People who have lost the right hand and part of the forearm need an electric prosthetic arm that they control with the muscles left in the limb. They use it all day to carry bags, hold cutlery, pick up small things and dress. A specialist maker sells it through prosthetic clinics. The clinics fit each arm to one wearer and repair it themselves with hand tools. It is a premium product: fit, function and repair come before cost.

The limb is about 65 mm across near the elbow and ends about 100 mm below the elbow's axis. Its shape differs from wearer to wearer. The arm must stay on under load and leave the elbow free.

A flat battery must neither drop what is held nor trap the wearer's hand on it. A knock on a finger must not break it. The wearer should notice a grip without looking. The hand and wrist must take up the usual working positions and stay there. Sweat, rain and kitchen splashes are normal; immersion is not.

| Target | Value |
|---|---|
| Volume | 150 a year |
| Load in a power grip, held without power | 3.5 kg |
| Three-finger grip, closing force | at least 20 N |
| Same grip, load borne once closed | 17 N on a fingertip, 34 N on the thumb tip |
| Empty hand, open to closed | within 1 s |
| Mass | at most 1,250 g |
| Palm width without thumb | at most 90 mm |
| Upper edge to fingertips | at most 530 mm |
| Elbow bend | at least 95° |
| Wrist | full turns without limit; bends at least 25° each way |
| Supply | 7.4 V; 16 hours with 300 grips |
| Standards | ISO 22523, IEC 60601-1; no movement while charging |

The designer's answer:

## What the loads ask of the arm

The payload weighs 3.5 × 9.81 = 34 N, or 8.6 N for each of four fingers. On the middle pad of a straight finger it acts 52 mm from the knuckle, so the knuckle needs 8.6 × 0.052 = 0.45 N m. The joint linkage raises that to an estimated 0.58 N m.

The thumb bears 34 N about 47 mm from its knuckle: 1.6 N m. At its furthest, an estimated 93 mm off the wrist's turning axis, the payload twists the wrist with 3.2 N m. Arm and payload together pull on the limb with (1.1 + 3.5) × 9.81 = 45 N.

## Five main choices

| Question | Chosen | Rejected, and why |
|---|---|---|
| Where the finger motors sit | In the palm | In the fingers: the motor with gearhead and encoder is 38 mm long, and the little finger's first segment is 29 mm between pivots |
| How a grip is held | Self-locking worm | Spur gears of the same ratio: 0.45 / 26 = 0.017 N m at each gearhead, about 0.2 A. Four fingers would empty the 2 Ah battery in under three hours, then drop the load |
| How the outer finger joints bend | Rigid links | Tendons pull one way only, and the motor would also have to work against return springs |
| How the wrist and thumb are set | By the other hand, then held | A powered wrist: the finger drive peaks at 1.56 N m, half of the 3.2 N m needed |
| How the arm hangs on | Silicone liner with a locking pin | A socket that grips above the elbow needs an undercut and a high front brim, which blocks the elbow |

## One drive, five times

Each digit has a 10 mm gear motor, a single-start worm and a sector of a 26-tooth wheel. At 30% efficiency the knuckle gets 0.06 × 26 × 0.3 = 0.47 N m rated and 0.2 × 26 × 0.3 = 1.56 N m at the 2 A limit. An efficiency below one half also means that the worm locks. The speed is 510 × 6 / 26 = 118°/s.

The worm runs on its own journals in two bronze guides. The motor shaft has two flats and floats in a slot, so the gearhead takes no side load.

The sector closes the finger through a 2 mm brass pin and opens it through a hook that a sprung ball catches. A knock on the finger's back frees the hook and the finger folds away; the next grip latches it. If a bent finger is forced open, the brass pin shears at about 5.8 N m. That is 1,490 N at its 3.9 mm radius, over two sections. A new pin pushes the old one out through holes in the housing.

With a flat battery, a screwdriver slot in the worm's nose opens a finger in seven turns. Swinging the thumb aside is quicker, but leaves the fingers closed round a rail. The power board therefore counts the battery's charge and keeps the last 150 mAh for opening the hand, out of the 270 mAh that a full day leaves. From there on it refuses new grips, and while the hand is closed the vibrator gives three one-second pulses a minute, to tell the wearer to let go. An hour of this takes 80 mAh at rest, 4 mAh for the vibrator and at most 1.5 mAh to open all five digits, or 86 mAh; the other 64 mAh allow for a counting error of 3%. A wearer who holds on for longer may need the screwdriver, and can be trapped on the rail without it. This stays open: the drives need a release that works without tool or power.

## Slim fingers, stiff palm

Four 14 mm knuckle housings stand side by side on a 3 mm plate, which gives a palm 80 mm wide. Each finger has three segments and two crossed links in series. No motor, sensor or lead passes a finger joint; grip force is read from motor current and encoder speed.

The thumb's bracket turns between friction washers. Two disc springs in series press with about 660 N. With an assumed friction of 0.36, two faces at a 4.7 mm mean radius hold 2 × 660 × 0.0047 × 0.36 = 2.2 N m. The friction has yet to be measured, wet and dry.

## A wrist that locks and turns without end

For bending, a 6 mm sprung pin drops into one of three notches, at −30, 0 and 30°. The payload, 85 mm from the pivot, puts 34 × 85 / 17.8 = 162 N on it. On straight fingers, about 146 mm away, that becomes 279 N, or about 170 MPa in the lock plate's notch, which bears on a flank only 1 mm deep and, between the chamfers, 1.6 mm wide. A button at the heel of the hand frees it with 11 N. A disc spring then still holds 0.6 N m, more than the hand's own weight asks.

For turning, a pin enters one of twelve holes on a 15.7 mm radius and bears 3.2 / 0.0157 = 204 N. A slider draws it, and a spring-loaded friction face takes up the play.

Endless turning rules out a plain cable. A slip ring has eight ways of 2 A: three for each pole, or 6 A against a 5 A fuse, and two for data. The supply leads pass under the bending pivot, with their slack inside the collar.

## Cup, elbow and battery in one line

The cup is 69 mm across at the brim and tapers without an undercut. A shallow saddle in the front wall stops it turning on the limb. The front brim lies 47 mm below the elbow's axis to let the elbow bend. The liner's pin enters a bought lock rated at 300 N, against the 45 N load.

Two electrodes sit over the muscles. A small vibrator in the cup wall tells the wearer of a grip. The two-cell battery lies between cup and wrist, where it adds nothing to the hand's mass. Gasket, bung, O-ring and bonded seals close its bay.

The charger's plug carries a bridge that keeps the drives dead while it is in.

## Materials and processes for 150 arms

| Pieces | Material | Process |
|---|---|---|
| Socket, frame, covers, strap, buttons | PA12 | powder printed; most are painted |
| Finger segments, knuckle housings, thumb bracket and post, wrist tongue, collar | aluminium 7075-T6 | milled, anodised |
| Spindle, wrist housing, wrist cap | aluminium 7075-T6 | turned, then milled or drilled |
| Chassis | aluminium 7075-T6 | laser-cut |
| Finger links | stainless spring steel 301 | laser-cut, reamed |
| Worms, index pin | stainless steel 420 | turned, hardened, ground |
| Lock pin, lock plate | stainless steel 420 | turned; milled |
| Worm sectors | tool steel O1 | milled, hardened, form-ground |
| Worm guides; presser | phosphor bronze | turned; milled |
| Joint bushes | nickel silver | turned |
| Friction and clutch washers | phenolic laminate | laser-cut |
| Pads | urethane rubber | press-moulded |
| Small springs | stainless steel 304 | coiled |
| Circuit boards | FR4 | etched, fitted with parts, varnished |

The socket differs for every wearer, and the covers are all different and doubly curved, so moulds would not pay at this volume. Powder printing asks for ways to clear hollow spaces: the socket's closed end has four 8 mm holes. Milling asks for rounded inside corners, 1.65 mm on the finger and housing profiles. The links and the chassis stay flat for the laser.

Motors, slip ring, lock, liner, electrodes, battery, switch, joint pins, disc springs and screws are bought.

## Building and repairing it

1. Seal the motors' encoders and build five identical drives, then each digit from the tip down.
2. Screw the wrist tongue and the fingers to the chassis.
3. Build the wrist on the tongue; add palm shell, thumb, driver board, back covers and palm pad.
4. Bond lock, socket and frame; fit the electrodes and the vibrator's board, and screw in the wrist.
5. Fit the battery, the power board, the lid and the covers. The cuff follows and holds the upper ends of five covers; the liner goes in last.

A clinic peels off the palm pad to reach the hand's cover screws. Each finger then unscrews through its own slot in the palm shell.

## Verdict against the brief

| Target | Verdict |
|---|---|
| 150 a year | Suits the processes, which need only simple rubber moulds; not costed |
| 3.5 kg without power | To be tested: the worms lock on paper, but may creep under vibration. If they do, each needs a sprung friction washer in a recess of its front guide, with a preload that has to be worked out from the creep measured. The drag will cost closing force and speed, so both must then be tested again |
| 20 N closing force | Estimated 24 N, 12 N from each finger against the locked thumb; to be tested |
| 17 N and 34 N borne | To be tested with locked worms |
| Close within 1 s | 95 / 118 = 0.8 s running free; to be tested |
| 1,250 g | Estimated 1,100 g; first arm to be weighed |
| 90 mm palm | Met: 80 mm |
| 530 mm length | Met: about 480 mm, corner to corner |
| Elbow 95° | Estimated 105°; to be tested on the wearer |
| Wrist | Met: endless turn in 30° steps; locks at 30° each way |
| 7.4 V, 16 h, 300 grips | 80 mA × 16 h = 1,280 mAh at rest. A grip with five digits at 2 A for 0.5 s takes 1.5 mAh with its travel, so 450 mAh in all. That is 1,730 mAh, or 1,880 with the opening reserve, of 2,000 mAh; to be tested |
| Standards | To be tested; the charger's plug stops the drives |
| Flat battery traps no hand | Missed: once the reserve is spent, opening the fingers takes a screwdriver. The drives need a release that works without tool or power |
| Knock on a finger | On its back, it folds away. Struck on the palm side, an open finger stands on its stop, and sideways nothing yields: the strength for both must be worked out before release |
| Arm stays on | The lock bears 300 N against 45 N; the liner's hold on the skin is to be tested on the wearer |

I accept these weak spots, but not the ageing battery or the enclosed lock, which stay open:

- Tightening a straight finger on the full payload asks 0.58 N m, above the 0.47 N m rating, so it is allowed only briefly.
- The 5 A supply lets two digits stall at once, so a full grip tightens in turns.
- Past 75° a finger gets half the current, to spare its links.
- The hand is splash-proof at best. Its covers are perforated, and varnish protects the board. Rain can still reach the plugs and the motors' encoders. The plugs on the driver and hub boards are therefore filled with silicone grease, and a bead of neutral-cure silicone closes each encoder's joint and the exit of its leads, on spare motors too. The hand is still to be tested under spray.
- The back plate gives an estimated 1.4 mm under 50 N.
- An aged battery will fall short of the full day. The power board measures its capacity as it counts the charge, so the opening reserve stays whole and only the day gets shorter. The clinic reads the capacity at each visit, and replaces the battery once it is below 1,880 mAh: the day's 1,730 and the reserve's 150. That is a loss of only 6%, so it will come early in the battery's life. Either the boards' 80 mA at rest must fall, where each 10 mA saves 160 mAh a day, or the battery must grow.
- The liner lock is bonded in behind the frame, so a clinic can't replace it. Lock, frame and release button need screws in place of their bonds.

The model still lacks the friction washers that the worms may need, with their recesses. It also lacks the charge counter with its reserve and reminder, and the grease and silicone on plugs and encoders.

design.py (build123d, millimetres) builds the pieces and their assembly, and ends with product, the parts list, where each made piece names the folder of its shop programs. Its other words: bodies: what moves as one, the first standing still; joins: how the copies of a body hold; joints: a tree, each at 0 in the pose drawn; stops: copies that meet at the end of a range; loops: pins that close a linkage; couples: gears, screws, belts and cables; followers: pushed along until they touch; springs: their two ends; cables: drawn only; order: each copy with the way it comes from, and how far; show: about six seconds of the product at work; stands: false if it is held, hung or bolted down; mounted: what a wall, door or bench holds; yearly: how many are made in a year; spec: the ratings, loads, sizes and flows of such a product; drives: what moves each axis; tools: tool points with their payload. Part 1 of 4:

FILE: design.py
"""Myoelectric below-elbow prosthesis, right side: socket and forearm, a wrist that is turned and bent by hand, and a hand with five worm drives."""
import math
from bisect import bisect
from functools import cache

from build123d import *


# The hand's frame: origin on both wrist axes, X toward the fingers, Y toward the thumb, Z out of the back.
POSE = Pos(0, 0, 184.3) * Rot(-67, -19, 105)
FOREARM_AT = Pos(-13, 0, 0) * Rot(0, 0, 18) * Rot(0, -5, 0)  # the wrist is set obliquely in the forearm

# Forms are rows: x, y from, y to, z from, z to, fullness. Panels lie between rails of points on a form: x, angle round it, lift off it.
FOREARM = [(-285, -33, 45, -41, 36, 2), (-260, -33, 45, -41, 36, 2), (-240, -35, 44, -42, 37, 2), (-220, -39, 43, -44, 38, 2), (-190, -42, 42, -45, 38, 2),
           (-160, -44, 40, -44, 40, 2), (-130, -43, 33, -39, 39, 2), (-100, -37, 31, -36, 36, 2), (-70, -30, 34, -31, 31, 2),
           (-45, -27, 37, -27, 27, 2), (-20, -28, 32, -23, 25, 2), (0, -25, 27, -23, 23, 2), (15, -24, 26, -22, 22, 2)]
PANEL_WALL, PANEL_ROLL = 2, 0.8
INNER_SHELL = [[(-211, 291, 0), (-182, 265, 0), (-145, 259, 0), (-110, 257, 0), (-78, 253, 0), (-45, 249, 0), (-6, 249, 0)],
               [(-205, 325, 0), (-176, 322, 0), (-142, 320, 0), (-108, 318, 0), (-76, 316, 0), (-43, 314, 0), (-9, 314, 0)],
               [(-211, 362, 0), (-178, 360, 0), (-143, 360, 0), (-108, 360, 0), (-75, 358, 0), (-41, 356, 0), (-7, 356, 0)],
               [(-209, 399, 0), (-175, 399, 0), (-141, 399, 0), (-107, 399, 0), (-73, 399, 0), (-39, 399, 0), (-4, 399, 0)]]
WINDOW = [(-226, 316), (-206, 312), (-192, 303), (-176, 299), (-156, 298), (-130, 302), (-102, 308), (-79, 313), (-67, 323), (-63, 338), (-71, 349),
          (-100, 350), (-132, 344), (-158, 347), (-178, 356), (-198, 366), (-226, 366), (-234, 340)]
WRIST_NOTCH = [(-42, 243), (-37, 257), (-31, 269), (-22, 279), (-10, 285), (4, 284), (8, 262), (2, 236), (-24, 230)]
RADIAL_SHELL = [[(-209, 40, 0), (-190, 40, 0), (-165, 40, 0), (-138, 40, 0), (-110, 40, 0), (-78, 40, 0), (-42, 40, 0), (-4, 41.5, 0)],
                [(-210, 78, 0.4), (-192, 75, 0.4), (-166, 70, 0.4), (-138, 64, 0.4), (-110, 60, 0.4), (-78, 58, 0.4), (-42, 55, 0), (-4, 46, 0)],
                [(-221, 110, 0.4), (-200, 110, 0.6), (-170, 100, 0.6), (-140, 87, 0.6), (-112, 80, 0.4), (-79, 75, 0.4), (-42, 68, 0), (-4, 51, 0)],
                [(-225, 134, 0), (-206, 141, 0), (-174, 129, 0), (-142, 109, 0), (-113, 98, 0), (-80, 92, 0), (-42, 82, 0), (-4, 57, 0)]]
UPPER_PANEL = [[(-226.5, 138, -0.4), (-203, 143, -1.4), (-172, 130, -1.5), (-142, 111, -1.1), (-118, 101, -0.5), (-102, 98, -0.4)],
               [(-228, 148, -0.4), (-200, 151, -0.5), (-171, 138, 0), (-141, 118, 0), (-116, 107, 0), (-100, 103, 0)],
               [(-222, 154, 0), (-200, 158, 0.5), (-170, 157, 1), (-140, 153, 1), (-112, 143, 1), (-90, 130, 0.5)],
               [(-222, 158, -0.5), (-200, 162, -0.5), (-170, 161, -0.5), (-140, 158, -0.5), (-110, 149, -0.5), (-88, 136, -0.5)],
               [(-223, 166, 0), (-201, 172, 0), (-170, 173, 0), (-140, 171, 0), (-110, 165, 0), (-83, 154, 0)]]
LOWER_SHELL = [[(-101, 97, 0.5), (-74, 93, 0), (-48, 86, 0), (-24, 74, 0), (6, 56, 0)],
               [(-92, 120, 1), (-70, 119, 1.5), (-46, 112, 1.5), (-22, 107, 1.5), (1, 118, 0.5)],
               [(-82, 150, 0.5), (-63, 142, -0.5), (-43, 136, -0.5), (-24, 141, -0.5), (-5, 158, 0)],
               [(-75, 174, 0.5), (-60, 162, 1), (-42, 157, 1.5), (-25, 159, 1.5), (-8, 178, 0.5)],
               [(-87, 200, 0), (-68, 200, 0), (-48, 200, 0), (-29, 198, -0.5), (-11, 198, 0)],
               [(-93, 226, 0.5), (-74, 226, 0.5), (-54, 226, 0), (-35, 226, 0), (-16, 226, 0.5)]]
LOWER_TAB = [[(-24, 184, 0.8), (-17, 184, 1.2), (-10.5, 184, 1.2)], [(-22, 199, 0.5), (-17, 199, 0.9), (-12, 199, 0.9)]]
LOWER_SEAMS = [[(-86, 211), (-72, 210), (-58, 210), (-44, 209), (-30, 208)], [(-27, 205), (-21, 205), (-15.5, 205)]]  # along its flank, and beside the tab
ULNAR_INSERT = [[(-238, 166, -0.5), (-205, 173, -0.5), (-170, 174, -0.5), (-140, 172, -0.5), (-110, 166, -0.5), (-82.5, 156, -0.5)],
                [(-248, 186, -0.5), (-210, 193, -0.5), (-172, 192, -0.5), (-140, 188, -0.5), (-108, 182, -0.5), (-77, 176, -0.5)],
                [(-248, 212, -0.5), (-210, 213, -0.5), (-172, 210, -0.5), (-141, 202, -0.5), (-113, 196, -0.5), (-86, 195, -0.5)],
                [(-247, 236, -0.5), (-210, 234, -0.5), (-174, 227, -0.5), (-143, 216, -0.5), (-116, 211, -0.5), (-92, 210, -0.5)]]
CONTOUR_AT, CONTOUR_DRIFT, CONTOUR_GROWTH, CONTOURS = (-214, 209), (2.1, -0.7), (6, 3), 8  # rings on the dark insert
ULNAR_LINE = [(-236, 170), (-205, 176), (-170, 177), (-140, 175.5), (-110, 170), (-86, 162)]  # along its upper edge
MEDIAL_INSERT = [[(-247, 237, -0.5), (-210, 235, -0.5), (-174, 228, -0.5), (-143, 217, -0.5), (-116, 212, -0.5), (-101, 220, -0.5), (-88, 228.5, -0.5), (-64, 227, -0.5), (-44, 227, -0.5), (-32, 227, -0.5), (-21, 227, -0.5), (-9, 227, -1)],
                 [(-246, 259, -0.5), (-210, 254, -0.5), (-176, 249, -0.5), (-146, 255, -0.5), (-118, 256, -0.5), (-98, 255, -0.5), (-82, 252, -0.5), (-60, 249, -0.5), (-42, 247, -0.5), (-33, 261, -1), (-22, 276, -1), (-8, 283, -1)]]
MEDIAL_RIB = [[(-216, 249, 0), (-195, 242, 0.5), (-176, 237, 0.5)], [(-216, 251, 0), (-195, 247, 0.5), (-172, 246, 0.5)]]
MEDIAL_SLOT = (-166, 239, 14, 3.5)  # x, angle, length, width
MEDIAL_PANEL = [[(-243, 261, 0), (-222, 257, 0), (-200, 254, 0), (-178, 251, 0), (-156, 255, 0)], [(-227, 286, 0), (-212, 288, 0), (-198, 275, 0), (-178, 262, 0), (-156, 258.5, 0)]]
HUB_COVER = [[(-220, 317, 0), (-207, 314.5, 0), (-197, 308.5, 0), (-189, 305, 0)], [(-218, 329, 0.8), (-208, 328, 2.2), (-199, 325, 2.4), (-190, 321, 0.8)],
             [(-215, 348, 0.8), (-206, 347, 2.4), (-196, 346, 2.5), (-187, 340, 0.8)], [(-213, 364, 0), (-203, 364, 0), (-192, 361, 0), (-182, 354, 0)]]
CLASP = [[(-225, 290, 2), (-219, 289, 2), (-213, 291, 2)], [(-219, 320, 2), (-214, 319, 2), (-208, 317, 2)]]
WRIST_BAND = [[(-7.7, 286, -0.3), (-8, 320, -0.3), (-5.7, 360, -0.3), (-2.4, 412, -0.3)], [(-4, 285, -0.3), (-2.5, 320, -0.3), (0, 360, -0.3), (2.5, 412, -0.3)]]
STRAP = [[(-186, 268, -2.8), (-152, 290, -2.8), (-124, 305, -2.8), (-95, 321, -2.8), (-70, 324, -2.8), (-48, 324, -2.8)],
         [(-202, 288, -2.8), (-166, 309, -2.8), (-130, 334, -2.8), (-100, 352, -2.8), (-72, 357, -2.8), (-48, 357, -2.8)]]
SHIELD = [[(-188, 307, -3.9), (-173, 309, -3.9), (-159, 319, -3.9), (-147, 327, -3.9), (-135, 335, -3.9)],
          [(-181, 358, -3.9), (-167, 356, -3.9), (-155, 350, -3.9), (-144, 345, -3.9), (-133, 341, -3.9)]]  # on the socket, in the window
SHIELD_ARCH, SHIELD_DOTS, SHIELD_LINE = (-152, 333), (-172, 322), [(-145 + 2.2 * k, 335 + 0.7 * k) for k in range(4)]
VENT = (-87, 317, 22, 4.5, 1.2)  # beside the strap: x, angle, length, width, depth; its floor keeps the battery bay shut
# Cuff rows: angle, x of the lower edge, of the step and of the rim, bulge of the band
# Its front is scooped out below the crease of the elbow
CUFF = [(0, -214, -223, -228, 0), (20, -212, -224, -229, 0), (40, -210, -229, -236, 0), (60, -210.5, -237, -246, 0), (80, -211.5, -240, -250, 0), (110, -222, -246, -258, 0), (135, -227, -242, -267, 0.5), (150, -231, -238, -272, 2),
        (165, -239, -256, -273, 0.5), (185, -249.5, -261, -274, 0), (215, -249, -259, -269, 0), (255, -247.5, -257, -264, 0), (270, -239, -253, -260, 0), (290, -227, -248, -256, 0), (320, -220, -234, -241, 0), (340, -216.5, -226, -231, 0)]
CUFF_ROLLS = [[[(-243.5, 102, 0.3), (-244, 117, 0.3), (-241, 133, 0.3), (-237.5, 147, 0.3)], [(-239, 104, 0.3), (-238.5, 117, 0.3), (-235.5, 130, 0.3), (-232.5, 143, 0.3)]],
              [[(-243, 297, 0.3), (-235, 300, 0.3), (-226, 303, 0.3)], [(-241, 304, 0.3), (-233, 307, 0.3), (-224.5, 310, 0.3)]]]  # ridges on its perforated band
CUFF_CREASE, LUG_RING = 150, (6.1, 8, 1)  # the ring round the head of its screw: inside, outside, height
PORE_D, PORE_PITCH = 1.2, 5

# Hand
HAND = [(11, -27.7, 27.7, -20.8, 20.8, 2.15), (22, -30, 30.5, -21.5, 21.5, 2.5), (40, -33, 35, -21.5, 21, 3.3), (60, -36.5, 38, -19, 20, 4.2), (80, -40, 39.5, -15.5, 18, 5),
        (96, -40, 39.5, -13.5, 16.5, 5.5), (110, -39, 38, -12.5, 14.6, 5.5)]
HAND_WALL, SEAM_Z, SEAM_TILT, SEAM_GAP = 1.8, -2, 7, 0.3
KNUCKLE_LINE = [(84, -46), (88, -36), (94, -23), (100, -9), (104, 8), (105, 26), (104, 46)]
BACK_WINDOW = [(31, -23, 2), (56, -28.5, 20), (78, -30, 5), (80, -19, 1.5), (108, -16, 0), (108, 29, 0), (73, 12, 40), (36, -3, 12)]  # x, y, corner radius
BACK_SLOT = [(34, -22.6, 0), (34, -33, 0), (82, -33, 0), (82, -20.5, 0), (70, -25.3, 8)]
# The back plate lies on a ledge of the frame and on two knuckle housings; one post is screwed to the chassis, and the pilot of a second keys it
LEDGE_W, LEDGE_T, LEDGE_ENDS = (2.5, 3.2), 1.6, (88, -20)  # how far it reaches under the frame and into the window; the x and y at which it ends, so that the slot stays open
PLATE_SINK, PLATE_PROP, PROP_D, PROP_PILOT, PLATE_PADS = 0.9, (59.5, -15.7), 4.6, (3, 2.5), {"ring": -5, "middle": -5}  # pilot: its hole and length; pads: along each housing
BACK_RIDGE = [[(58, 119, -0.5), (68, 121, -0.3), (79, 123, -0.3)], [(58, 116, -1), (68, 115, 0), (79, 114, 0)], [(58, 113, -0.5), (68, 110, -0.3), (79, 108, -0.3)]]
WRIST_GUARD = [[(12, 4, 0.5), (24, 3, 2), (35, 3, 3)], [(12, 32, 0.5), (24, 28, 2.2), (38, 24, 3)], [(12, 62, 0.5), (24, 54, 0.9), (36, 44, 0.9)]]  # on the thumb side
KNUCKLE_TAB = [[(81.5, 118, 0.4), (86, 118, 0.4), (91, 119, 0.4)], [(80.5, 143, 0.4), (83, 142, 0.4), (85.5, 141, 0.4)]]
TAB_SLIT, GUARD_DIMPLES = [(83.8, 133), (85.8, 127), (88.2, 121)], [(30.5, 16, 2.6), (33.5, 9, 2.9)]
WINDOW_CLIP = [[(27.5, 137, 0), (30.5, 137, 0), (33.5, 138, 0)], [(27, 145, 0), (30, 145, 0), (33, 145, 0)]]
KNUCKLE_NOTCH = [(75, 0.5, 1.5), (90, -1, 0), (90, 7, 0), (75, 6, 1.5)]  # in the side, by the little finger: x, z, corner radius
HEEL_RIDGES = [[(11.6, 3.6), (15.5, 1.2), (19.5, -2)], [(11.6, -19), (15.5, -16.5), (19.5, -13.5)]]
WRIST_STRAP_LINE = [(17, -44), (19, -29), (24, -24), (27, -13), (33, 6), (44, 21), (70, 29), (112, 36)]
PAD_BACK = Pos(20, 0, -14.8) * Rot(0, -3.2, 0)  # the flat on which the palm pad lies
PALM_EDGE = [(75, -46), (78, -33), (83, -17), (87.5, -4), (94, 9), (95, 28), (94, 46)]  # where the hard shell ends under the pad
PAD_EDGE = [(79, -46), (83, -35), (87, -23), (92, -12), (99, 4), (101.5, 16), (101, 28), (99, 46)]
FINGER_RELIEF = [(9, -7.5, 0), (-3.1, -7.5, 1.5), (-5.1, 0, 12), (-3.1, 7.5, 1.5), (9, 7.5, 0)]  # the pad's edge is scalloped behind each knuckle, to clear a closed finger
PAD_HEEL = [(26, -46), (23, -24), (20.5, -15), (22, -7), (22, 3), (20, 12)]
PALM_RIDGES, RIDGE_PITCH = 7, 3
WHORL = (45, -16, 24, 12.5, 8)  # x, y, half length, half width, steps
PALM_PEGS, BARB = [(30, -10), (44, -21), (50, -4), (58, -24), (73, -17), (82, 0.5), (87, 19), (74, 31)], (3.8, 1.4)  # the pad buttons on, and peels off to reach the screws

# Thumb: it swings about a line along the hand; in its own frame Z points away from that line
SWING_AT, SWING, SWING_RANGE = Pos(0, 19, -17), 32, (20, 90)
THUMB_UNIT = Pos(65, 0, 31) * Rot(0, -30, 0)
THUMB = [(12, -8, 10, -5, 20, 2.5), (16.5, -10, 12, -9, 24.5, 2.6), (23, -11, 13, -12, 28, 2.8), (35, -11, 13.5, -13, 35, 3), (47, -11, 13, -10, 42, 3.4),
         (55, -10.8, 12, 0, 46.5, 3.8), (63, -10.8, 11.5, 13, 50, 4), (80, -10.5, 11, 25, 51, 4)]
THUMB_WALL, THUMB_SEAM, THUMB_CROSS_SEAM, THUMB_NOTCH = 1.5, 6.5, 43, (-3, 13)  # notch: its end along the drive, its width
THUMB_END = [(4, 30, 0), (4, 11, 5), (12, 2, 5), (8, -8, 3), (-1, -11, 2), (-1, -30, 0), (30, -30, 0), (30, 30, 0)]  # beside the knuckle
THUMB_HEEL = [(8, 6.5, 0), (8, -15, 0), (25, -15, 0)]  # clears the collar when the wrist is bent
THUMB_PLAQUE, PLAQUE_RISE = [(26, 2.4, 7.4), (42, 1.4, 6)], 0.7  # its two round ends: x, y, radius
THUMB_SOCKET = [(4, 10, 2), (4, -22, 2), (64, -22, 5), (62, -2, 20), (54, 14.5, 10), (24, 15.5, 10)]  # the palm's opening round it

# Fingers: knuckle x and y, splay, bend, and which set of segments
KNUCKLE_Z = -3
FINGERS = {"index": (103, 27.5, -2, 14, "long"), "middle": (104, 8.5, -4, 15, "long"), "ring": (94, -11, -7, 18, "long"), "little": (86, -29.5, -13, 20, "short")}
THUMB_BEND = 13
SEGMENTS = {"long": (38, 27, 25.5), "short": (29, 22, 21.5), "thumb": (31, 24)}
WIDTH = {"long": 14, "short": 14, "thumb": 16}
OPEN, CLOSED = -5, {"long": 90, "short": 85, "thumb": 55}  # the knuckles' own travel, which ends before a tip strikes the palm's shell; an empty fist stops on the palm pad about 5 degrees sooner
RISE = 3  # the first segment's middle line lies this far above the knuckle pin
HUB_1, HUB_2, TIP_BELLY, NOSE_R = 5.7, 5.2, 4.6, 5.4  # half thickness at the middle joint, the end joint and under the tip
HUMP_Z, SHOULDER_X, STOP_FOOT = 11, 8.7, 7.3  # from the foot of the stop up, the open finger's shoulder lies flat on the nose of its housing
BACK_R, TIP_BACK_R, BELLY_R, TIP_R = 4, 5, 2, 6
CHEEK, SIDE_PLAY, FORK_DEPTH = 2.5, 0.1, 6.8
CORNER_R = 1.65  # inside corners of the outlines
FLUTE_Y, FLUTE_W, FLUTE_DEPTH, FLUTE_R = 2.2, 0.8, 0.6, 10
SIDE_FLUTE_R, SIDE_FLUTE_DEPTH = 2, 0.4
PIN_D, KNUCKLE_PIN_D, BUSH_D, KNUCKLE_BUSH_D, FLANGE_D, FLANGE_T = 2, 3, 3, 4, 5.4, 0.9
PLAY, GRIP, LEAD_IN = 0.03, 0.02, 0.3  # running play and press fit on the diameter; chamfer of bores
SWELL, KNURL_L = 0.06, 2.2  # the open pins hold by their grooves or their knurl, in plain reamed holes
KNUCKLE_CAP = (0.7, 1.6)  # the knuckle pin is no press fit: it floats between the caps of its bushes. Thickness, and hole for a punch
# Linkage pins as radius and angle toward the palm: each anchor lies behind its joint, each crank above the next
ANCHOR_1, CRANK_1, ANCHOR_2, CRANK_2, DRIVE_PIN = (4.9, 125), (4.6, -150), (4, 143), (4.2, -143), (3.9, -25)
THUMB_CRANK, THUMB_REST = (4.6, -135), -15  # the open thumb's tip leans back
# When the shear pin goes with a load on the tip of a closed finger, the first link pulls 1730 N: 640 MPa in its bow, and 520 (built in) to 1220 (free) in its anchor pin
LINK_T, CHANNEL_W, ANCHOR_D, ANCHOR_EYE_R, CRANK_EYE_R, ANCHOR_LOBE_R = 3.04, 3.3, (3, 2.5), (2.4, 1.9), 1.8, 2.8
# The bow of each link, off the line between its eyes: upper and lower edge, and where it ends
LINK_BOWS = {("long", 0): (0.2, -3.1, 20), ("short", 0): (0, -2.5, 19), ("thumb", 0): (0, -2.8, 20), ("long", 1): (-0.3, -2.7, 7), ("short", 1): (-0.3, -2.7, 7)}
BOW_START, BOW_R, LINK_NECK = 4.3, 2.4, (6.8, 1.35)  # the neck passes the next joint's pins: how far from the crank, and its lower edge
PADS = {"Finger pad": (13, 4), "Short pad": (9, 3), "Tip pad": (19.5, 6), "Short tip pad": (15.5, 6)}  # length, corner radius
PAD_W, PAD_BASE, PAD_STEP, PAD_STEPS = 12.6, 1, 0.25, 5
TIP_SLANT, TIP_DOME = 15, [(0, 1.2), (0.5, 1.9), (1.3, 2.4), (2.3, 2.8), (3.4, 3.1), (4.5, 3.3), (5.4, 3.45)]  # a tip's pad rises to the nose and leads it; its steps as inset and height
PEG_D, PALM_PEG_D, PEG_L, PEG_Y, PEG_INSET, BOND = 2, 3, 2, 3.5, 3.6, 0.1  # pegs key the pads

# Digit drive, about the knuckle pin. Worm and sector are hardened steel, in molybdenum grease. The sector is throated, and its ground teeth wrap the worm:
# they touch along lines, with 1000 MPa at the stall
MODULE, TEETH, WORM_PITCH_D, WORM_L, SECTOR_W, BACKLASH = 0.5, 26, 6, 8.6, 4, 0.03
SECTOR_R, SECTOR_GAPS, TIP_CLEARANCE = 7.2, range(-3, 9), 0.125  # its gaps count from the one under the worm when the finger is straight
SECTOR_HUB_R, SECTOR_RELIEF_R, WORM_PLAY, THRUST_D = 2.3, 2.55, 0.01, 5.2  # small thrust faces keep the friction low
# The sector closes the finger by a brass pin that lies in an open seat, and opens it by a hook that a ball plunger catches. A knock on the finger's back frees the hook at 0.2 N m,
# the finger folds away, and the next grip latches it again. Forced the other way, the open finger stands on its stop, and a bent one shears the pin at 5.8 N m
SHEAR_ACCESS_D = 2.3  # through both cheeks, in line with the open finger's pin: a new pin pushes the old one out
PLUNGER, PLUNGER_BALL_D, PLUNGER_STROKE, PLUNGER_PRESSED = (3.5, 9), 2.5, 0.8, 0.1  # diameter and length
PLUNGER_SLANT, PLUNGER_DROP, PLUNGER_MOUTH, PLUNGER_SEAT = -18, 0.55, 6.55, 9.3  # its axis passes under the knuckle pin; where along it the plunger and its seat begin
HOOK_R, HOOK_TOP, HOOK_UNDER, HOOK_STEP = 0.4, 6.45, 5.2, (-51, -44, -28)  # its crest, and radii about the knuckle pin; the angles at which the rim steps down to it
JOURNAL_D, WORM_ENDS, WORM_SLIDE, WORM_BORE = 4, (-6.4, 7.3), 0.2, (2.3, -1)  # the worm runs on its own journals; its plain bore: diameter and end
TANG, TANG_PLAY = 1.4, 0.06  # the motor's shaft has two flats and floats in a slot of the worm: it drives by a couple, and takes no side load
DRIVER_SLOT = (1.2, 1)  # in the worm's nose: seven turns of a screwdriver open a closed finger without power
WORM_Z = (MODULE * TEETH + WORM_PITCH_D) / 2
LEAD, LEAD_ANGLE = math.pi * MODULE, math.degrees(math.atan(MODULE / WORM_PITCH_D))
HOUSING_W, HOUSING_TOP, HOUSING_NOSE, HOUSING_BACK, HOUSING_R, HOUSING_EDGE_R = 14, 15, 7.5, -10.5, 6.7, 5
FOOT_END, FOOT_Z, FOOT_TOP, FOOT_SCREWS, SEAT_END = -24, -1, 2.8, (-14.5, -21), -8.5
FORK_BACK, FORK_ROOF, GEAR_SLOT = -7.5, 4.6, (12.4, 4.6, 7.35, 1.25)  # slot: length, width, top, corner radius
CHAMBER_D, FRONT_GUIDE_D, REAR_GUIDE_D, GUIDE_FLANGE_D, GUIDE_X, CHAMBER_BACK, THREAD_FLOOR = 7.2, 7.5, 5.5, 7, 4.35, -4.9, -6.5
GUIDE_THREAD, GUIDE_THREAD_L, GUIDE_MOUTH, GUIDE_SLOT, EDGE_BREAK = (8, 0.5), 2, (4.6, 1), (1.2, 0.8), 0.1  # the front guide screws in against a shoulder; mouth and slot: width, depth
MOTOR_D, MOTOR_L, GEARHEAD_L, ENCODER_L, MOTOR_THREAD, MOTOR_NOSE_L, SHAFT_D, SHAFT_END = 10, 38, 16, 5, (7, 0.5), 2.5, 2, -1.5
MOTOR_RATED, MOTOR_PEAK, MOTOR_RPM = 0.06, 0.2, 510  # N m at 0.65 A and at the driver's limit of 2 A, and rpm running free on 0.05 A, at the gearhead's shaft
WORM_EFFICIENCY = 0.3  # greased, with the drag of its guides

# Palm chassis and driver board
PLATE_T = 3.04
PLATE_TOP = KNUCKLE_Z + FOOT_Z
PLATE_Z = PLATE_TOP - PLATE_T
TONGUE_SCREWS, POST_SCREWS = (24.5, 31.5, 38.5), (29.5, 43)
FRAME_SCREWS, LID_SCREWS, SHELL_SEAT = [(27, -18), (71, 20)], [(70, 2.3)], -10
PLATE_HEEL = [(58, 35, 3), (52, 27, 3), (19, 27, 6), (19, -20, 4), (40, -26, 20), (68, -33, 10)]
PLATE_HOLES = [(52, -9, 10), (54, 8, 6), (64, 27, 6), (38, -15, 7), (36, 10, 6), (*PLATE_PROP, PROP_PILOT[0])]
DRIVER_BOARD, DRIVER_Z, DRIVER_HOLES, BOARD_T = (25, -13, 65.5, 23.5), 12, [(28, -10), (62, 20.3), (62, 2.2)], 1.2
DRIVER_PLUGS = {"thumb": (36, 20.4), "middle": (45.5, 20.4), "index": (55, 20.4), "ring": (50.5, -9.5), "little": (41, -9.5)}  # all on top; the leads come round the board's edges
SUPPLY_PLUG = (30, 1.6)
TIE_AT, TIE_HOLE_D, TIE_SPAN = (22.5, 8.5), 3.5, 5.4  # a cable tie through two holes holds the supply down beside the tongue, out of the way of the collar's rim
TIE_STRAP, TIE_HEAD, TIE_BUNDLE = (2.5, 1), (5, 4.7, 3.6), 3  # strap: width and thickness; head: length, width and height; room for the leads

# Thumb swing: two disc springs push a keyed presser against the bracket's friction washers, and hold 2.2 N m
PIVOT_D, PIVOT_THREAD, PIVOT_L, FRICTION_D, FRICTION_T = 6, 5, 20, 12.5, 1
THUMB_CHEEKS, THUMB_SINK = (3, 12.7), 3.9  # the screw's shoulder stays 0.7 off its floor, so that the screw sets the friction
PRESSER_D, PRESSER_T, PRESSER_GAP, PRESSER_PROUD = 8.5, 1.5, 0.3, 0.4
THUMB_SPRING, DRAG_SPRING, CLUTCH_SPRING = (6.2, 12.5, 0.7, 0.78), (6.2, 12.5, 0.5, 0.65), (10.2, 20, 0.5, 0.66)  # bore, outside, thickness, fitted height
BRACKET_X, KNUCKLE_L, BRACKET_W, BRACKET_T, BRACKET_R, POST_FLOOR, POST_W, POST_R = 27, 8, 14, 4.6, 6, 6.3, 15, 6.5
COVER_SCREWS = (-11.5, -29)  # along the bracket

# Wrist flexion: a sprung pin in the tongue lies in one of three notches, and 11 N on the button at the heel of the hand free it.
# A disc spring in the fork then still holds 0.6 N m, more than the hand's weight
FLEX_RANGE, NOTCHES, FORK, WRIST_CHEEKS, WRIST_SINK, FORK_FLOOR, CHEEK_R = 31, (-30, 0, 30), (-7.8, 7.15), (3.55, 11), 1.4, -7.3, 6
TONGUE_W, TONGUE_R, TONGUE_END, TONGUE_TOP, STOP_Z, NECK_X, NECK_R, CABLE_GROOVE_W, CABLE_GROOVE_R = 11, 7, 43, 2, 8, 14, 6, 4, 6.6
LOCK_X, LOCK_Z, LOCK_D, LOCK_BOSS_R, LOCK_STEM_D, LOCK_GUIDE_D, LOCK_TRAVEL = 17.5, 3, 6, 4.5, 3, 3.8, 2.6
LOCK_BODY, LOCK_FLOOR, LOCK_ENDS, CLIP = (-7.7, -2.5), 4.5, (-29.5, 7.5), (2.3, 6, 0.6)  # places across the hand; DIN 6799 groove, outside, thickness
LOCK_PLATE_T, LOCK_PLATE_HALF, LOCK_SPRING = 2.3, 14, (0.6, 5.5, 4, 9)  # spring: wire, outside, active coils, free length
BUTTON_D, BUTTON_ENDS, GUARD = 7, (-31.2, -25.5), (12.6, 10.4, 0.6)  # a dished boss guards the button against a table: outside, dish, and how far the button stands out

# Wrist turn: a sprung pin in the spindle lies in one of twelve holes of the housing, and 7 N on the slider at the collar's thumb side draw it.
# The payload at its furthest puts 3.2 N m on it, which is 200 N and 210 MPa
INDEX_R, INDEX_ANGLE, INDEX_HOLES, INDEX_HOLE, INDEX_TRAVEL = 15.7, 30, 12, (3.5, 2.3), 2.4  # hole: diameter and depth
INDEX_D, INDEX_PLAY, INDEX_ENDS, INDEX_FLOOR, INDEX_BOSS_R, INDEX_SPRING = 5, 0.08, (-13.8, -2.5), 5.5, 3.7, (0.5, 4.6, 6, 11)  # spring: wire, outside, active coils, free length
SLIDER_X, SLIDER_WAY, SLIDER, SLIDER_TOP, SLIDER_LUG_D, SLIDER_SLOT = -5.3, 57, (11, 8, 2), 8.2, 3.6, 3.97  # length, width and height; its top counts from the pin's axis
# With the pin drawn, a disc spring of 254 N still holds the hand by a friction lining on the collar, at 1.2 N m or more, and takes up the play.
# To set it, a long screw in place of one of the wrist's three holds the nut, and the hand is turned
COLLAR_L, COLLAR_HALF, COLLAR_END_R, COLLAR_WALL, COLLAR_FLOOR = 22, (25, 18), 14, 1.6, 2
CLUTCH_D, THRUST_WASHER, NUT_THREAD, NUT = 35, (10.5, 20, 2), (10, 1), (16, 5)  # nut: across flats, height
BUSH = (15, 17, 9, 23, 1)  # flanged composite bush, whose flange takes the spring's thrust: bore, outside, length, flange, its thickness
BUSH_X, PILOT_D, PILOT_END, SPINDLE_BORE, SPINDLE_MOUTH, SPINDLE_END = -17, 25.5, -16.4, 5.1, (12.5, 8), -34.3
SEAL_X, SEAL_GROOVE, SEAL_BORE = -14.2, (22.7, 2.65), 26  # O-ring 22 x 2
WRIST_FACE, WRIST_FLANGE, WRIST_D, WRIST_BACK, NUT_ROOM_D, WRIST_SLEEVE = -11.8, (37, 3.2), 34, -36, 23.6, (19.5, -43.5, -20)  # sleeve: the frame's wall round the housing, as radius and ends
CAP_T, CAP_SPIGOT, CAP_BORE, CAP_SCREW_R, CAP_SCREWS = 2.5, 1, 8, 15, (70, 180, 290)
WRIST_SCREW_X, WRIST_SCREWS, WRIST_SCREW_SEAT, SCREW_SEAL = -31, (0, 140, 220), 19.2, (3.6, 7.5, 1)  # a bonded seal lies under each head
BAY_SEAL_X, BAY_SEAL_GROOVE, WRIST_SEAT_D = -22.5, (31.1, 2.65), 34.3  # an O-ring 31 x 2, squeezed by a fifth, shuts the battery bay round the housing
SLIP_RING_D, SLIP_RING_L, SLIP_FLANGE, SLIP_SCREW_R, SLIP_SCREWS, LEAD_WAY_D = 12.5, 16, (24, 1), 9, (0, 120, 240), 23
ROTOR_D, ROTOR_L, SLEEVE = 5, 7.5, (6.8, 4)  # a silicone sleeve in the spindle's end turns the slip ring's rotor, and slides off it: seat and length

# Socket, frame and what they carry
SOCKET_OUT, BAY_IN, BAY = -5, -7.4, (-125.5, -33)
# The wearer's elbow turns about x = -272, above the brim. The cup ends 47 below it in front, so that the elbow bends to 105 degrees before the upper arm meets the liner
# The cup as x, and the lifts of its outside and inside: 69 across at the brim, from where it tapers like a stump, and has no undercut
CUP = [(-280, -2.8, -4.8), (-250, -2.9, -5.1), (-236, -3, -5.8), (-222, -3.2, -6.7), (-210, -4.1, -8), (-198, SOCKET_OUT, -9.2), (-186, SOCKET_OUT, -10.5), (-176, SOCKET_OUT, -12), (-130, SOCKET_OUT, -20)]
CUP_FLOOR = [(-172, -13.3), (-168, -15.6), (-164.5, -20), (-162.5, -26)]
BRIM_UNDER, BRIM = 3.5, [(0.8, 0), (0.2, 0.1), (0, 0.3), (0.4, 0.5), (1.3, 0.7), (3, 0.88), (6, 1)]  # it lies under the cuff's rim, and is rounded and flared: way from its edge, and share of the wall from outside
# The arm hangs on a silicone liner that is rolled onto the stump and pads the brim. The liner's pin ratchets into a lock under the cup's floor, which bears 300 N; the button in the shield frees it
LINER_T, LINER_END, LINER_BOSS, LINER_WAY = 2, 6, (13, 6), (-1, 0.09, 0.02)  # boss: diameter and thread; the way in which the stump leaves the cup
LINER_LOCK, CATCH, CATCH_STEM, CATCH_TRAVEL = (22, -8, 5), (10, 1.2), (3, 18), 2  # body: diameter and ends; catch: width and thickness; its stem: diameter and end
RATCHET, RELEASE = (6, 4.2, 2.8, 4), (9, 3, 5.5)  # outside, root, pitch and teeth; the button's diameter and height, and its stem
END_WALL, END_DRAINS = 3, (115, 200, 285, 15)  # the socket is hollow under the floor, with holes for the powder
SADDLE = (3.5, 32, 90)  # the front wall is pressed in under the hub, and keys the cup against turning: depth, spread along and round
SPLICE_X, SPIGOT = -131, (20, 17, 2.5)  # where socket and frame meet; half width, half height and length of the spigot
SERVICE_AT = Pos(0, 1, 0) * Rot(-30, 0, 0)  # Z points out through the battery hatch
BATTERY, BATTERY_X, HATCH = (54, 35, 21), -91, (-127, -55, 36.5, 29.2)  # hatch: from, to, width at the battery and at its front end
LID_LIFT, LID_T, LID_RIM, GASKET_T = -2.8, 1.6, 3, 0.9  # the lid squeezes its foam gasket by a third
LID_EARS = [(-116, -4, 270), (-60, 8, 270), (-116, 96, 90), (-66, 128, 90)]  # x, angle, bearing to the lid
DUCT, BUNG = ((-147, 68, -4.2), (-133, 68, -11.5), 7.5), (7.2, 6.5, 4)  # three round leads from the socket enter the bay through a bung. Duct: mouth, knee, diameter; bung: free size, seat, length
LEAD_D, BUNG_HOLE_R, BUNG_HOLES = 1.6, 1.4, (60, 180, 300)  # each lead has a slit hole of its own, which the seat squeezes shut on its jacket
TAPE, PULL_TAB = (50, 22, 1), (0.3, 12)  # under the battery; pulling its tab frees it
POWER_BOARD, POWER_Z, POWER_HOLES = (-126, -14, -56, 14), 12.5, [(-122.5, -7), (-122.5, 7), (-59.5, -7), (-59.5, 7)]
HUB_AT, HUB_BOARD, HUB_HOLES = (-200, 337, -4.6), (-9.5, -9, 9.5, 9), [(-6.5, 0), (6.5, 0)]
HUB_T, HUB_PLUGS = 0.8, {"bus": (0, -5.4), "vibrator": (0, 5.6)}
POWER_PLUGS = {"hand": (-70, 0), "switch": (-84, -8.8), "inlet": (-84, 8.8), "battery": (-96.5, 8.8), "flexor": (-115.5, 10.4), "extensor": (-108, 10.4), "hub": (-115, -10.4)}
SWITCH_AT, INLET_AT, VIBRATOR_AT = (-45, 21, -3), (-44, 60, -3), (-200, 14, -6)
INLET_BUSH = (8, 10, 5)  # for the M8 x 1 barrel of the charging socket: thread, outside, length
ELECTRODES, ELECTRODE, EAR, ELECTRODE_SEATS, ELECTRODE_TILTS = [(-191, 243), (-191, 92)], (27, 18, 6.5), 17.5, (-6.8, -6.4), (5, 7)
ELECTRODE_FLAT = (2.3, 50, 50)  # the wall is pressed in round each, as at the saddle
HIGH_SEAT, LOW_SEAT, TAB_T, TAB_L, BOSS_D = -3, -4.6, 1.9, 9, 7
# Screws of each cover: x, angle, and 0 through its face, or the bearing from a hidden tab to the cover (360 is toward the wrist)
FIXINGS = {"Inner shell": [(-180, 390, 0), (-138, 390, 0), (-22, 389, 0)], "Radial shell": [(-186, 49, 0), (-138, 49, 0), (-26, 49, 0)],
           "Lower shell": [(-80, 218, 0), (-36, 218, 0)], "Upper panel": [(-172, 123, 270), (-84, 133, 180)], "Ulnar insert": [(-178, 166, 270), (-74, 180, 180)],
           "Medial insert": [(-160, 218, 270), (-110, 224, 0), (-50, 235, 0), (-15, 236, 0)], "Medial panel": [(-169, 270, 90)], "Hub cover": [(-197, 301, 270)]}
# The upper ends of the covers have tongues under the cuff: x and angle of each root; radius, underside, top, and length under the cuff
TONGUES, COVER_TONGUE = {"Ulnar insert": [(-244, 205)], "Medial insert": [(-243, 248)], "Medial panel": [(-230, 273)], "Upper panel": [(-223, 143)], "Hub cover": [(-213.5, 331), (-210, 357)]}, (2.8, -2.3, -1.3, 4)
LUG, LUG_TOP, CUFF_SCREW, CUFF_BOSS_D = (-228, 157, -0.8), 1.6, (-214.5, 28, -1.8), 6.6  # the cuff's two seats on the socket
# The covers in the order in which they go on, and the way from which each comes; the cuff slides down over the rim
COVER_WAYS = {"Medial insert": (0, -0.5, -0.9), "Ulnar insert": (0, -1, -0.3), "Upper panel": (0, -0.8, 0.6), "Medial panel": (0, 0, -1), "Radial shell": (0, 0.2, 1), "Lower shell": (0.2, -0.9, 0.4),
              "Hub cover": (0, 0.85, -0.55), "Inner shell": (0, 0.8, -0.6)}
CUFF_WAY = (-1, 0.05, 0.02)
STRAP_SCREWS = [(-184, 284), (-54, 340)]
PROPS = [(-150, 275), (-90, 275), (-35, 310), (-136, 88), (-165, 150), (-46, 124), (-150, 195)]  # posts under the panels

# ---------------------------------------------------------------- Forms

HERE, ALONG_X, FLIP = Location(), Rot(0, 90, 0), Rot(180, 0, 0)  # ALONG_X turns a piece's Z onto X


def sind(a):
    return math.sin(math.radians(a))


def cosd(a):
    return math.cos(math.radians(a))


def curve(rows, at):
    """The row at `at` on smooth curves through the rows, whose first column rises."""
    k = min(max(bisect([r[0] for r in rows], at) - 1, 0), len(rows) - 2)
    a, b = rows[k], rows[k + 1]
    before, after, h = rows[max(k - 1, 0)], rows[min(k + 2, len(rows) - 1)], b[0] - a[0]
    t = (at - a[0]) / h
    return [(1 + 2 * t) * (1 - t) ** 2 * a[i] + t * t * (3 - 2 * t) * b[i] + t * (1 - t) ** 2 * h * (b[i] - before[i]) / (b[0] - before[0])
            + t * t * (t - 1) * h * (after[i] - a[i]) / (after[0] - a[0]) for i in range(1, len(a))]


def on_section(x, y0, y1, z0, z1, n, angle):
    r = (abs(cosd(angle)) ** n + abs(sind(angle)) ** n) ** (-1 / n)
    return Vector(x, (y0 + y1 + (y1 - y0) * r * cosd(angle)) / 2, (z0 + z1 + (z1 - z0) * r * sind(angle)) / 2)


def skin(x, angle, lift=0.0, form=FOREARM):
    """The point of a form at x and at an angle from +Y toward +Z, lifted off it."""
    y0, y1, z0, z1, n = curve(form, x)
    return on_section(x, y0 - lift, y1 + lift, z0 - lift, z1 + lift, n, angle)


def seat(x, angle, lift=0.0, form=FOREARM):
    """A place on a form, with z square to its skin and x along it."""
    along = skin(x + 1, angle, 0, form) - skin(x - 1, angle, 0, form)
    normal = (skin(x, angle + 1, 0, form) - skin(x, angle - 1, 0, form)).cross(along).normalized()
    return Location(Plane(skin(x, angle, 0, form) + normal * lift, along, normal))


def spline(points, closed=False):
    return Edge.make_spline(points, periodic=closed, parameters=list(range(len(points) + closed)))


def across(rails, t):
    """Where each rail is at the share t of its length."""
    return [curve([(k, *p) for k, p in enumerate(rail)], t * (len(rail) - 1)) for rail in rails]


def rail_line(spots, steps, crown, drop, rolls, form):
    """Points across a panel, from rail to rail; `drop` under its face, or else rolled down at the steps in `rolls`."""
    rows = [curve([(k, *p) for k, p in enumerate(spots)], u * (len(spots) - 1)) for u in steps]
    return [skin(x, angle, lift + crown * 4 * u * (1 - u) - (drop or PANEL_ROLL * (u in rolls)), form) for (x, angle, lift), u in zip(rows, steps)]


def flowing(rails, wall=PANEL_WALL, stations=21):
    """A panel that flows through rails of (x, angle, lift); its long edges roll down."""
    steps = (0, 0.03, 0.08, 0.16, 0.26, 0.38, 0.5, 0.62, 0.74, 0.84, 0.92, 0.97, 1)
    outer, inner = [Face.make_surface_from_array_of_points([rail_line(across(rails, k / (stations - 1)), steps, 0, drop, (0, 1), FOREARM) for k in range(stations)], min_deg=3) for drop in (0, wall)]
    return Solid(Shell([outer, inner, *(Face.make_surface_from_curves(a, b) for a, b in zip(outer.edges(), inner.edges()))]))


def panel(rails, wall=PANEL_WALL, crown=0.0, stations=21, form=FOREARM):
    """A panel that is lofted along rails of (x, angle, lift), with a crease at each."""
    steps, strips, sections, ends = [0, 0.1, 0.3, 0.5, 0.7, 0.9, 1], len(rails) - 1, [], []
    for k in range(stations):
        spots = across(rails, k / (stations - 1))
        outer, inner = [[Edge.make_spline(rail_line(spots[j:j + 2], steps, crown, drop, [0] * (j == 0) + [1] * (j == strips - 1), form), parameters=steps) for j in range(strips)] for drop in (0, wall)]
        sections.append(Wire([*outer, Edge.make_line(outer[-1] @ 1, inner[-1] @ 1), *inner[::-1], Edge.make_line(inner[0] @ 0, outer[0] @ 0)]))
        if k in (0, stations - 1):
            ends += [Face.make_surface_from_curves(o, i) for o, i in zip(outer, inner)]
    return Solid(Shell([*Shell.make_loft(sections).faces(), *ends]))


def hoop(levels, parts=4, crease=False):
    """A closed band, ruled from each ring of points to the next and from the last to the first; it may have a crease where its rings begin."""
    def arc(ring, start, count):
        points = [ring[(start + i) % len(ring)] for i in range(-1, count + 2)]
        first = points[2] - points[1] if crease and start == 0 else (points[2] - points[0]) / 2
        last = points[-2] - points[-3] if crease and start + count == len(ring) else (points[-1] - points[-3]) / 2
        return Edge.make_spline(points[1:-1], [first, last], parameters=list(range(count + 1)), scale=False)

    count = len(levels[0]) // parts
    rings = [[arc(ring, k * count, count) for k in range(parts)] for ring in levels]
    return Solid(Shell([Face.make_surface_from_curves(a, b) for one, other in zip(rings, rings[1:] + rings[:1]) for a, b in zip(one, other)]))


def furrow(rails):
    """An open band, ruled from each line of points to the next and from the last to the first."""
    lines = [spline(points) for points in rails]
    ends = [Face(Wire.make_polygon([points[k] for points in rails])) for k in (0, -1)]
    return Solid(Shell([*ends, *(Face.make_surface_from_curves(a, b) for a, b in zip(lines, lines[1:] + lines[:1]))]))


def scratch(line, lift, form, deep=0.6, half=(0.6, 0)):
    """A V groove in a form, through points of (x, angle) on a face at that lift; half its width is given in x and in angle."""
    return furrow([[skin(x + side * half[0], a + side * half[1], lift + rise, form) for x, a in line] for side, rise in ((-1, 0.6), (0, -deep), (1, 0.6))])


def opening(outline, roll=0.0):
    """The tool that cuts an outline of (x, angle) out of a panel; the edge rolls back toward the outside."""
    middle = sum(a for _, a in outline) / len(outline)
    out = Vector(0, cosd(middle), sind(middle))
    ring = [skin(x, a) for x, a in outline]
    away = [(q - p).cross(seat(*o).z_axis.direction).normalized() for p, q, o in zip(ring[-1:] + ring[:-1], ring[1:] + ring[:1], outline)]
    levels = [[skin(x, a, -4) for x, a in outline], [skin(x, a, -1.2) for x, a in outline], [skin(x, a, 1.2) + w * roll for (x, a), w in zip(outline, away)]]
    floor, roof = [p - out * (p.dot(out) - 5) for p in levels[0]], [p - out * (p.dot(out) - 60) for p in levels[-1]]
    return Solid.make_loft([Wire([spline(points, closed=True)]) for points in (floor, *levels, roof)], ruled=True)


def limb(rows, dent=lambda x, angle: 0, step=20):
    """A body inside the forearm, through rows of (x, lift), pressed in by dent."""
    return Solid.make_loft([Wire([spline([skin(x, a, lift - dent(x, a)) for a in range(180, 540, step)], closed=True)]) for x, lift in rows])


def bell(off, spread):
    """1 in the middle, and falling smoothly to 0 at the spread."""
    return cosd(90 * min(abs(off) / spread, 1)) ** 2


def sculpt(rows, wall=0.0, start=None, end=None, step=6, seam=90):
    """A smooth body along X through rows (x, y0, y1, z0, z1, fullness), made smaller all round by wall."""
    start, end = start or rows[0][0], end or rows[-1][0]
    count, sections = round((end - start) / step), []
    for k in range(count + 1):
        x = start + (end - start) * k / count
        *sides, n = curve(rows, x)
        slopes = [b - a for a, b in zip(curve(rows, x - 0.5), curve(rows, x + 0.5))]
        y0, y1, z0, z1 = [v + way * wall * math.hypot(1, s) for v, s, way in zip(sides, slopes, (1, -1, 1, -1))]
        sections.append(Wire([spline([on_section(x, y0, y1, z0, z1, n, a) for a in range(seam, seam + 360, 10)], closed=True)]))
    return Solid.make_loft(sections)


def flank(rows, x, across, axis, side):
    """Where the face of a sculpted body lies along axis ("y" or "z") on that side, at x and the other coordinate."""
    y0, y1, z0, z1, n = curve(rows, x)
    (a0, a1), (b0, b1) = ((y0, y1), (z0, z1)) if axis == "z" else ((z0, z1), (y0, y1))
    return (b0 + b1) / 2 + side * (b1 - b0) / 2 * max(1 - abs((2 * across - a0 - a1) / (a1 - a0)) ** n, 0) ** (1 / n)


def belt(*circles):
    """The face inside a belt laid anticlockwise round circles (x, y, radius); a negative radius is an inside corner, 0 a sharp one."""
    runs = []
    for (x0, y0, r0), (x1, y1, r1) in zip(circles, circles[1:] + circles[:1]):
        way = math.atan2(y1 - y0, x1 - x0) + math.asin((r0 - r1) / math.hypot(x1 - x0, y1 - y0))
        out = Vector(math.sin(way), -math.cos(way))
        runs.append(Edge.make_line(Vector(x0, y0) + out * r0, Vector(x1, y1) + out * r1))
    arcs = [Edge.make_tangent_arc(a @ 1, a % 1, b @ 0) for a, b in zip(runs, runs[1:] + runs[:1]) if (a @ 1 - b @ 0).length > 1e-6]
    return Face(Wire(runs + arcs))


def rounded(corners):
    """The face inside corners (x, y, radius), given anticlockwise."""
    circles = []
    for p, (x, y, r), q in zip(corners[-1:] + corners[:-1], corners, corners[1:] + corners[:1]):
        a, b = (Vector(*p[:2]) - Vector(x, y)).normalized(), (Vector(*q[:2]) - Vector(x, y)).normalized()
        centre = Vector(x, y) + (a + b) * (r / abs(a.cross(b).Z))
        circles.append((centre.X, centre.Y, r if a.cross(b).Z < 0 else -r))
    return belt(*circles)


def ellipse(a, b):
    return Face(Wire([Edge.make_ellipse(a, b)]))


def beside(line, x):
    """The face between a curve through points and the straight line at x."""
    edge = Edge.make_spline([Vector(*p) for p in line])
    corners = [edge @ 1, Vector(x, line[-1][1]), Vector(x, line[0][1]), edge @ 0]
    return Face(Wire([edge, *(Edge.make_line(p, q) for p, q in zip(corners, corners[1:]))]))


def prism(face, low, high, plane=Plane.XY):
    """A flat outline drawn out from low to high along the plane's normal."""
    return Solid.extrude(plane.offset(low) * face, plane.z_dir * (high - low))


def post(at, d, low, high):
    """A cylinder on the z axis of a place."""
    return Solid.make_cylinder(d / 2, high - low, Plane.XY.offset(low)).moved(at)

def countersink(at, d, deep):
    """The hole for an ISO 10642 screw whose head is level with the place."""
    head = 2.24 * d + 0.1
    half = [(0, 4), (head / 2, 4), (head / 2, 0.05), (0.55 * d, 0.05 - head / 2 + 0.55 * d), (0.55 * d, -deep), (0, -deep)]
    return Solid.revolve(Face(Wire.make_polygon([(r, 0, z) for r, z in half])), 360, Axis.Z).moved(at)


def turned(profile, axis=Axis.Z):
    """A body of revolution through (radius, place along the axis)."""
    return Solid.revolve(Face(Wire.make_polygon([(z, r, 0) if axis == Axis.X else (r, 0, z) for r, z in profile])), 360, axis)


def bore(at, d, deep, lead=LEAD_IN):
    """A hole that goes down from a place, with a lead-in at its mouth."""
    return turned([(0, 0.1), (d / 2 + lead + 0.1, 0.1), (d / 2, -lead), (d / 2, -deep), (0, -deep)]).moved(at)


def block(at, x0, y0, z0, x1, y1, z1):
    return Solid.make_box(x1 - x0, y1 - y0, z1 - z0, Plane((x0, y0, z0))).moved(at)


def facing(side, x, y, z):
    """A place whose z points out of one side (1 or -1) of a piece, y from its middle."""
    return Pos(x, side * y, z) * Rot(-90 * side, 0, 0)


def polar(radius, angle):
    """(x, z) of a point in a finger; angles count toward the palm."""
    return radius * cosd(angle), -radius * sind(angle)


def pores(spots, deep=PANEL_WALL + 1.5):
    pore = Solid.make_cylinder(PORE_D / 2, deep + 2, Plane.XY.offset(-deep))
    return [pore.moved(at) for at in spots]


def inside(point, outline, margin):
    """Whether a point lies within a polygon, and at least margin from its edge; a negative margin reaches outside."""
    crossings, nearest = 0, math.inf
    for a, b in zip(outline, outline[1:] + outline[:1]):
        (ax, ay), (bx, by) = a, b
        t = min(max(((point[0] - ax) * (bx - ax) + (point[1] - ay) * (by - ay)) / ((bx - ax) ** 2 + (by - ay) ** 2), 0), 1)
        nearest = min(nearest, math.hypot(ax + t * (bx - ax) - point[0], ay + t * (by - ay) - point[1]))
        crossings += (ay > point[1]) != (by > point[1]) and point[0] < ax + (point[1] - ay) * (bx - ax) / (by - ay)
    return (nearest if crossings % 2 else -nearest) > margin


def pore_grid(outline, middle, avoid=(), keep_off=()):
    """Places in staggered rows within an outline of (x, angle), clear of other outlines and of spots (x, angle, radius)."""
    def flat(x, angle):
        y0, y1, z0, z1, _ = curve(FOREARM, x)
        return x, math.radians(angle - middle) * (y1 - y0 + z1 - z0) / 4

    edge, holes, spots = [flat(*p[:2]) for p in outline], [[flat(*p) for p in o] for o in avoid], []
    first = min(x for x, _ in edge)
    for row in range(int((max(x for x, _ in edge) - first) * 2 / PORE_PITCH)):
        x = first + row * PORE_PITCH / 2
        for k in range(-25, 26):
            p = (x, (k + row % 2 / 2) * PORE_PITCH)
            if inside(p, edge, 2.2) and not any(inside(p, h, -3.2) for h in holes) and all(math.dist(p, flat(*s[:2])) > s[2] for s in keep_off):
                spots.append(seat(x, middle + p[1] / flat(x, middle + 1)[1]))
    return spots


def border(rails):
    """The outline of a panel."""
    rows = [across(rails, k / 20) for k in range(21)]
    return [r[0] for r in rows] + rows[-1][1:-1] + [r[-1] for r in rows[::-1]] + rows[0][-2:0:-1]


# ---------------------------------------------------------------- Forearm

IN_FOREARM = FOREARM_AT.inverse()  # takes what is given in the hand's frame into the forearm's
COVER_LIFT = {"Medial insert": -0.5, "Ulnar insert": -0.5, "Lower shell": 0.2, "Hub cover": 1.2, "Upper panel": -0.6}


def screw_heads(name):
    """Where the head of each screw of a cover lies, and the level on which the cover bears."""
    return [(seat(x, a, LOW_SEAT + TAB_T if tab else COVER_LIFT.get(name, 0) - 0.2), LOW_SEAT if tab else HIGH_SEAT) for x, a, tab in FIXINGS[name]]


def cuff_row(angle):
    return curve([(a + turn, *r) for turn in (-360, 0, 360) for a, *r in CUFF], angle % 360)


def cover_tongue(x, angle, gap=0.0):
    """A cover's tongue, or with a gap the cuff's pocket for it."""
    (r, low, top, length), edge = COVER_TONGUE, cuff_row(angle)[0]
    return prism(belt((r - length, 0, r + gap), (x - edge, 0, r + gap)), low - 3 * gap, top + gap).moved(seat(edge, angle))


def mountings(name):
    """What a cover gains for its screws (feet and hidden tabs) and for the cuff (tongues), and the screws' holes."""
    feet = [part for at in TONGUES.get(name, []) for part in (cover_tongue(*at), post(seat(*at), 4, -1.8, COVER_LIFT.get(name, 0) - 0.9))]
    for x, a, tab in FIXINGS[name]:
        if tab:
            at, reach = seat(x, a) * Rot(0, 0, tab), belt((0, 0, BOSS_D / 2), (TAB_L, 0, BOSS_D / 2 - 1))
            feet += [prism(reach, LOW_SEAT + 0.25, LOW_SEAT + TAB_T).moved(at), post(at, BOSS_D - 1, LOW_SEAT, LOW_SEAT + 1), post(at * Pos(TAB_L, 0, 0), BOSS_D - 2.6, LOW_SEAT + 1, COVER_LIFT.get(name, 0) - 1.4)]
        else:
            feet.append(post(seat(x, a), BOSS_D, HIGH_SEAT, -1.3))
    return feet, [countersink(head, 2, 4) for head, _ in screw_heads(name)]


def wrist_clearance():
    """All that lies beyond the end of the forearm."""
    return Solid.make_box(60, 120, 120, Plane((WRIST_FACE - 0.4, -60, -60))).moved(IN_FOREARM)


def switch_outline(gap):
    return belt(*[(4.5 * u, 6.7 * v, 1.5 + gap) for u, v in ((-1, -1), (1, -1), (1, 1), (-1, 1))])


def service_holes():
    """Room round the main switch and the charge inlet."""
    return [prism(switch_outline(0.9), -3, 8).moved(seat(*SWITCH_AT)), post(seat(*INLET_AT), 11.5, -2, 8)]


def clear_of(name):
    return [(x, a, 5) for x, a, tab in FIXINGS[name]]


def make_inner_shell():
    feet, holes = mountings("Inner shell")
    with BuildPart() as shell:
        add(flowing(INNER_SHELL))
        add(opening(WINDOW, roll=2.5), mode=Mode.SUBTRACT)
        add(opening(WRIST_NOTCH, roll=1), mode=Mode.SUBTRACT)
        add(feet)
        add([*holes, service_holes()[0]], mode=Mode.SUBTRACT)
        add(pores(pore_grid(border(INNER_SHELL), 325, [WINDOW, WRIST_NOTCH], clear_of("Inner shell") + [(SWITCH_AT[0], SWITCH_AT[1] + 360, 12)])), mode=Mode.SUBTRACT, clean=False)
    return shell.part


def make_radial_shell():
    feet, holes = mountings("Radial shell")
    with BuildPart() as shell:
        add(flowing(RADIAL_SHELL))
        add(feet)
        add([*holes, service_holes()[1]], mode=Mode.SUBTRACT)
        add(pores(pore_grid(border(RADIAL_SHELL), 80, keep_off=clear_of("Radial shell") + [(*INLET_AT[:2], 8)])), mode=Mode.SUBTRACT, clean=False)
    return shell.part


def make_upper_panel():
    feet, holes = mountings("Upper panel")
    with BuildPart() as cover:
        add(panel(UPPER_PANEL))
        add(feet)
        add(holes, mode=Mode.SUBTRACT)
    return cover.part


def make_lower_shell():
    feet, holes = mountings("Lower shell")
    with BuildPart() as cover:
        add(panel(LOWER_SHELL))
        add([panel(LOWER_TAB, crown=0.4, stations=7), *feet])
        add([*holes, wrist_clearance(), *[scratch(line, 0, FOREARM, 0.8, (0, 2)) for line in LOWER_SEAMS]], mode=Mode.SUBTRACT)
    return cover.part


def make_ulnar_insert():
    def contour(size, lift):
        x, angle = (c + size * d for c, d in zip(CONTOUR_AT, CONTOUR_DRIFT))
        return [skin(x + size * CONTOUR_GROWTH[0] * cosd(a), angle + size * CONTOUR_GROWTH[1] * (sind(a) - 0.2 * cosd(a)), lift) for a in range(0, 360, 20)]

    feet, holes = mountings("Ulnar insert")
    with BuildPart() as insert:
        add(flowing(ULNAR_INSERT))
        add([hoop([contour(k - 0.55, 0.2), contour(k - 0.35, -1.3), contour(k - 0.15, -1.3), contour(k + 0.05, 0.2)], 3) for k in range(1, CONTOURS + 1)], mode=Mode.SUBTRACT)
        add(scratch(ULNAR_LINE, -0.5, FOREARM, half=(0, 1)), mode=Mode.SUBTRACT)
        add(feet)
        add(holes, mode=Mode.SUBTRACT)
    return insert.part


def make_medial_insert():
    feet, holes = mountings("Medial insert")
    x, angle, length, width = MEDIAL_SLOT
    with BuildPart() as insert:
        add(panel(MEDIAL_INSERT, stations=37))
        add([panel(MEDIAL_RIB, wall=1.6, crown=0.4, stations=7), *feet])
        add(holes, mode=Mode.SUBTRACT)
        with BuildSketch(Plane(seat(x, angle, -1.4))):
            SlotOverall(length, width, rotation=-25)
        extrude(amount=4, mode=Mode.SUBTRACT)
    return insert.part


def make_medial_panel():
    feet, holes = mountings("Medial panel")
    with BuildPart() as cover:
        add(panel(MEDIAL_PANEL, crown=0.5))
        add(feet)
        add(holes, mode=Mode.SUBTRACT)
    return cover.part


def make_hub_cover():
    feet, holes = mountings("Hub cover")
    with BuildPart() as cover:
        add(flowing(HUB_COVER, wall=1.9, stations=9))
        add([panel(CLASP, wall=2.8, crown=1, stations=7), *feet])
        add(holes, mode=Mode.SUBTRACT)
    return cover.part


def make_strap():
    with BuildPart() as strap:
        add(panel(STRAP, wall=1.7, crown=0.4))
        add([post(seat(*at), BOSS_D, LOW_SEAT, LOW_SEAT + TAB_T - 0.4) for at in STRAP_SCREWS])
        add([countersink(seat(*at, LOW_SEAT + TAB_T), 2, 4) for at in STRAP_SCREWS], mode=Mode.SUBTRACT)
        add(pores(pore_grid(border(STRAP), 320, keep_off=[(*at, 6) for at in STRAP_SCREWS]), deep=3.1), mode=Mode.SUBTRACT, clean=False)  # the weave's dimples
    return strap.part


def cuff_screw():
    """Where the head of the cuff's sunk screw lies."""
    return seat(*CUFF_SCREW[:2], 0.3)
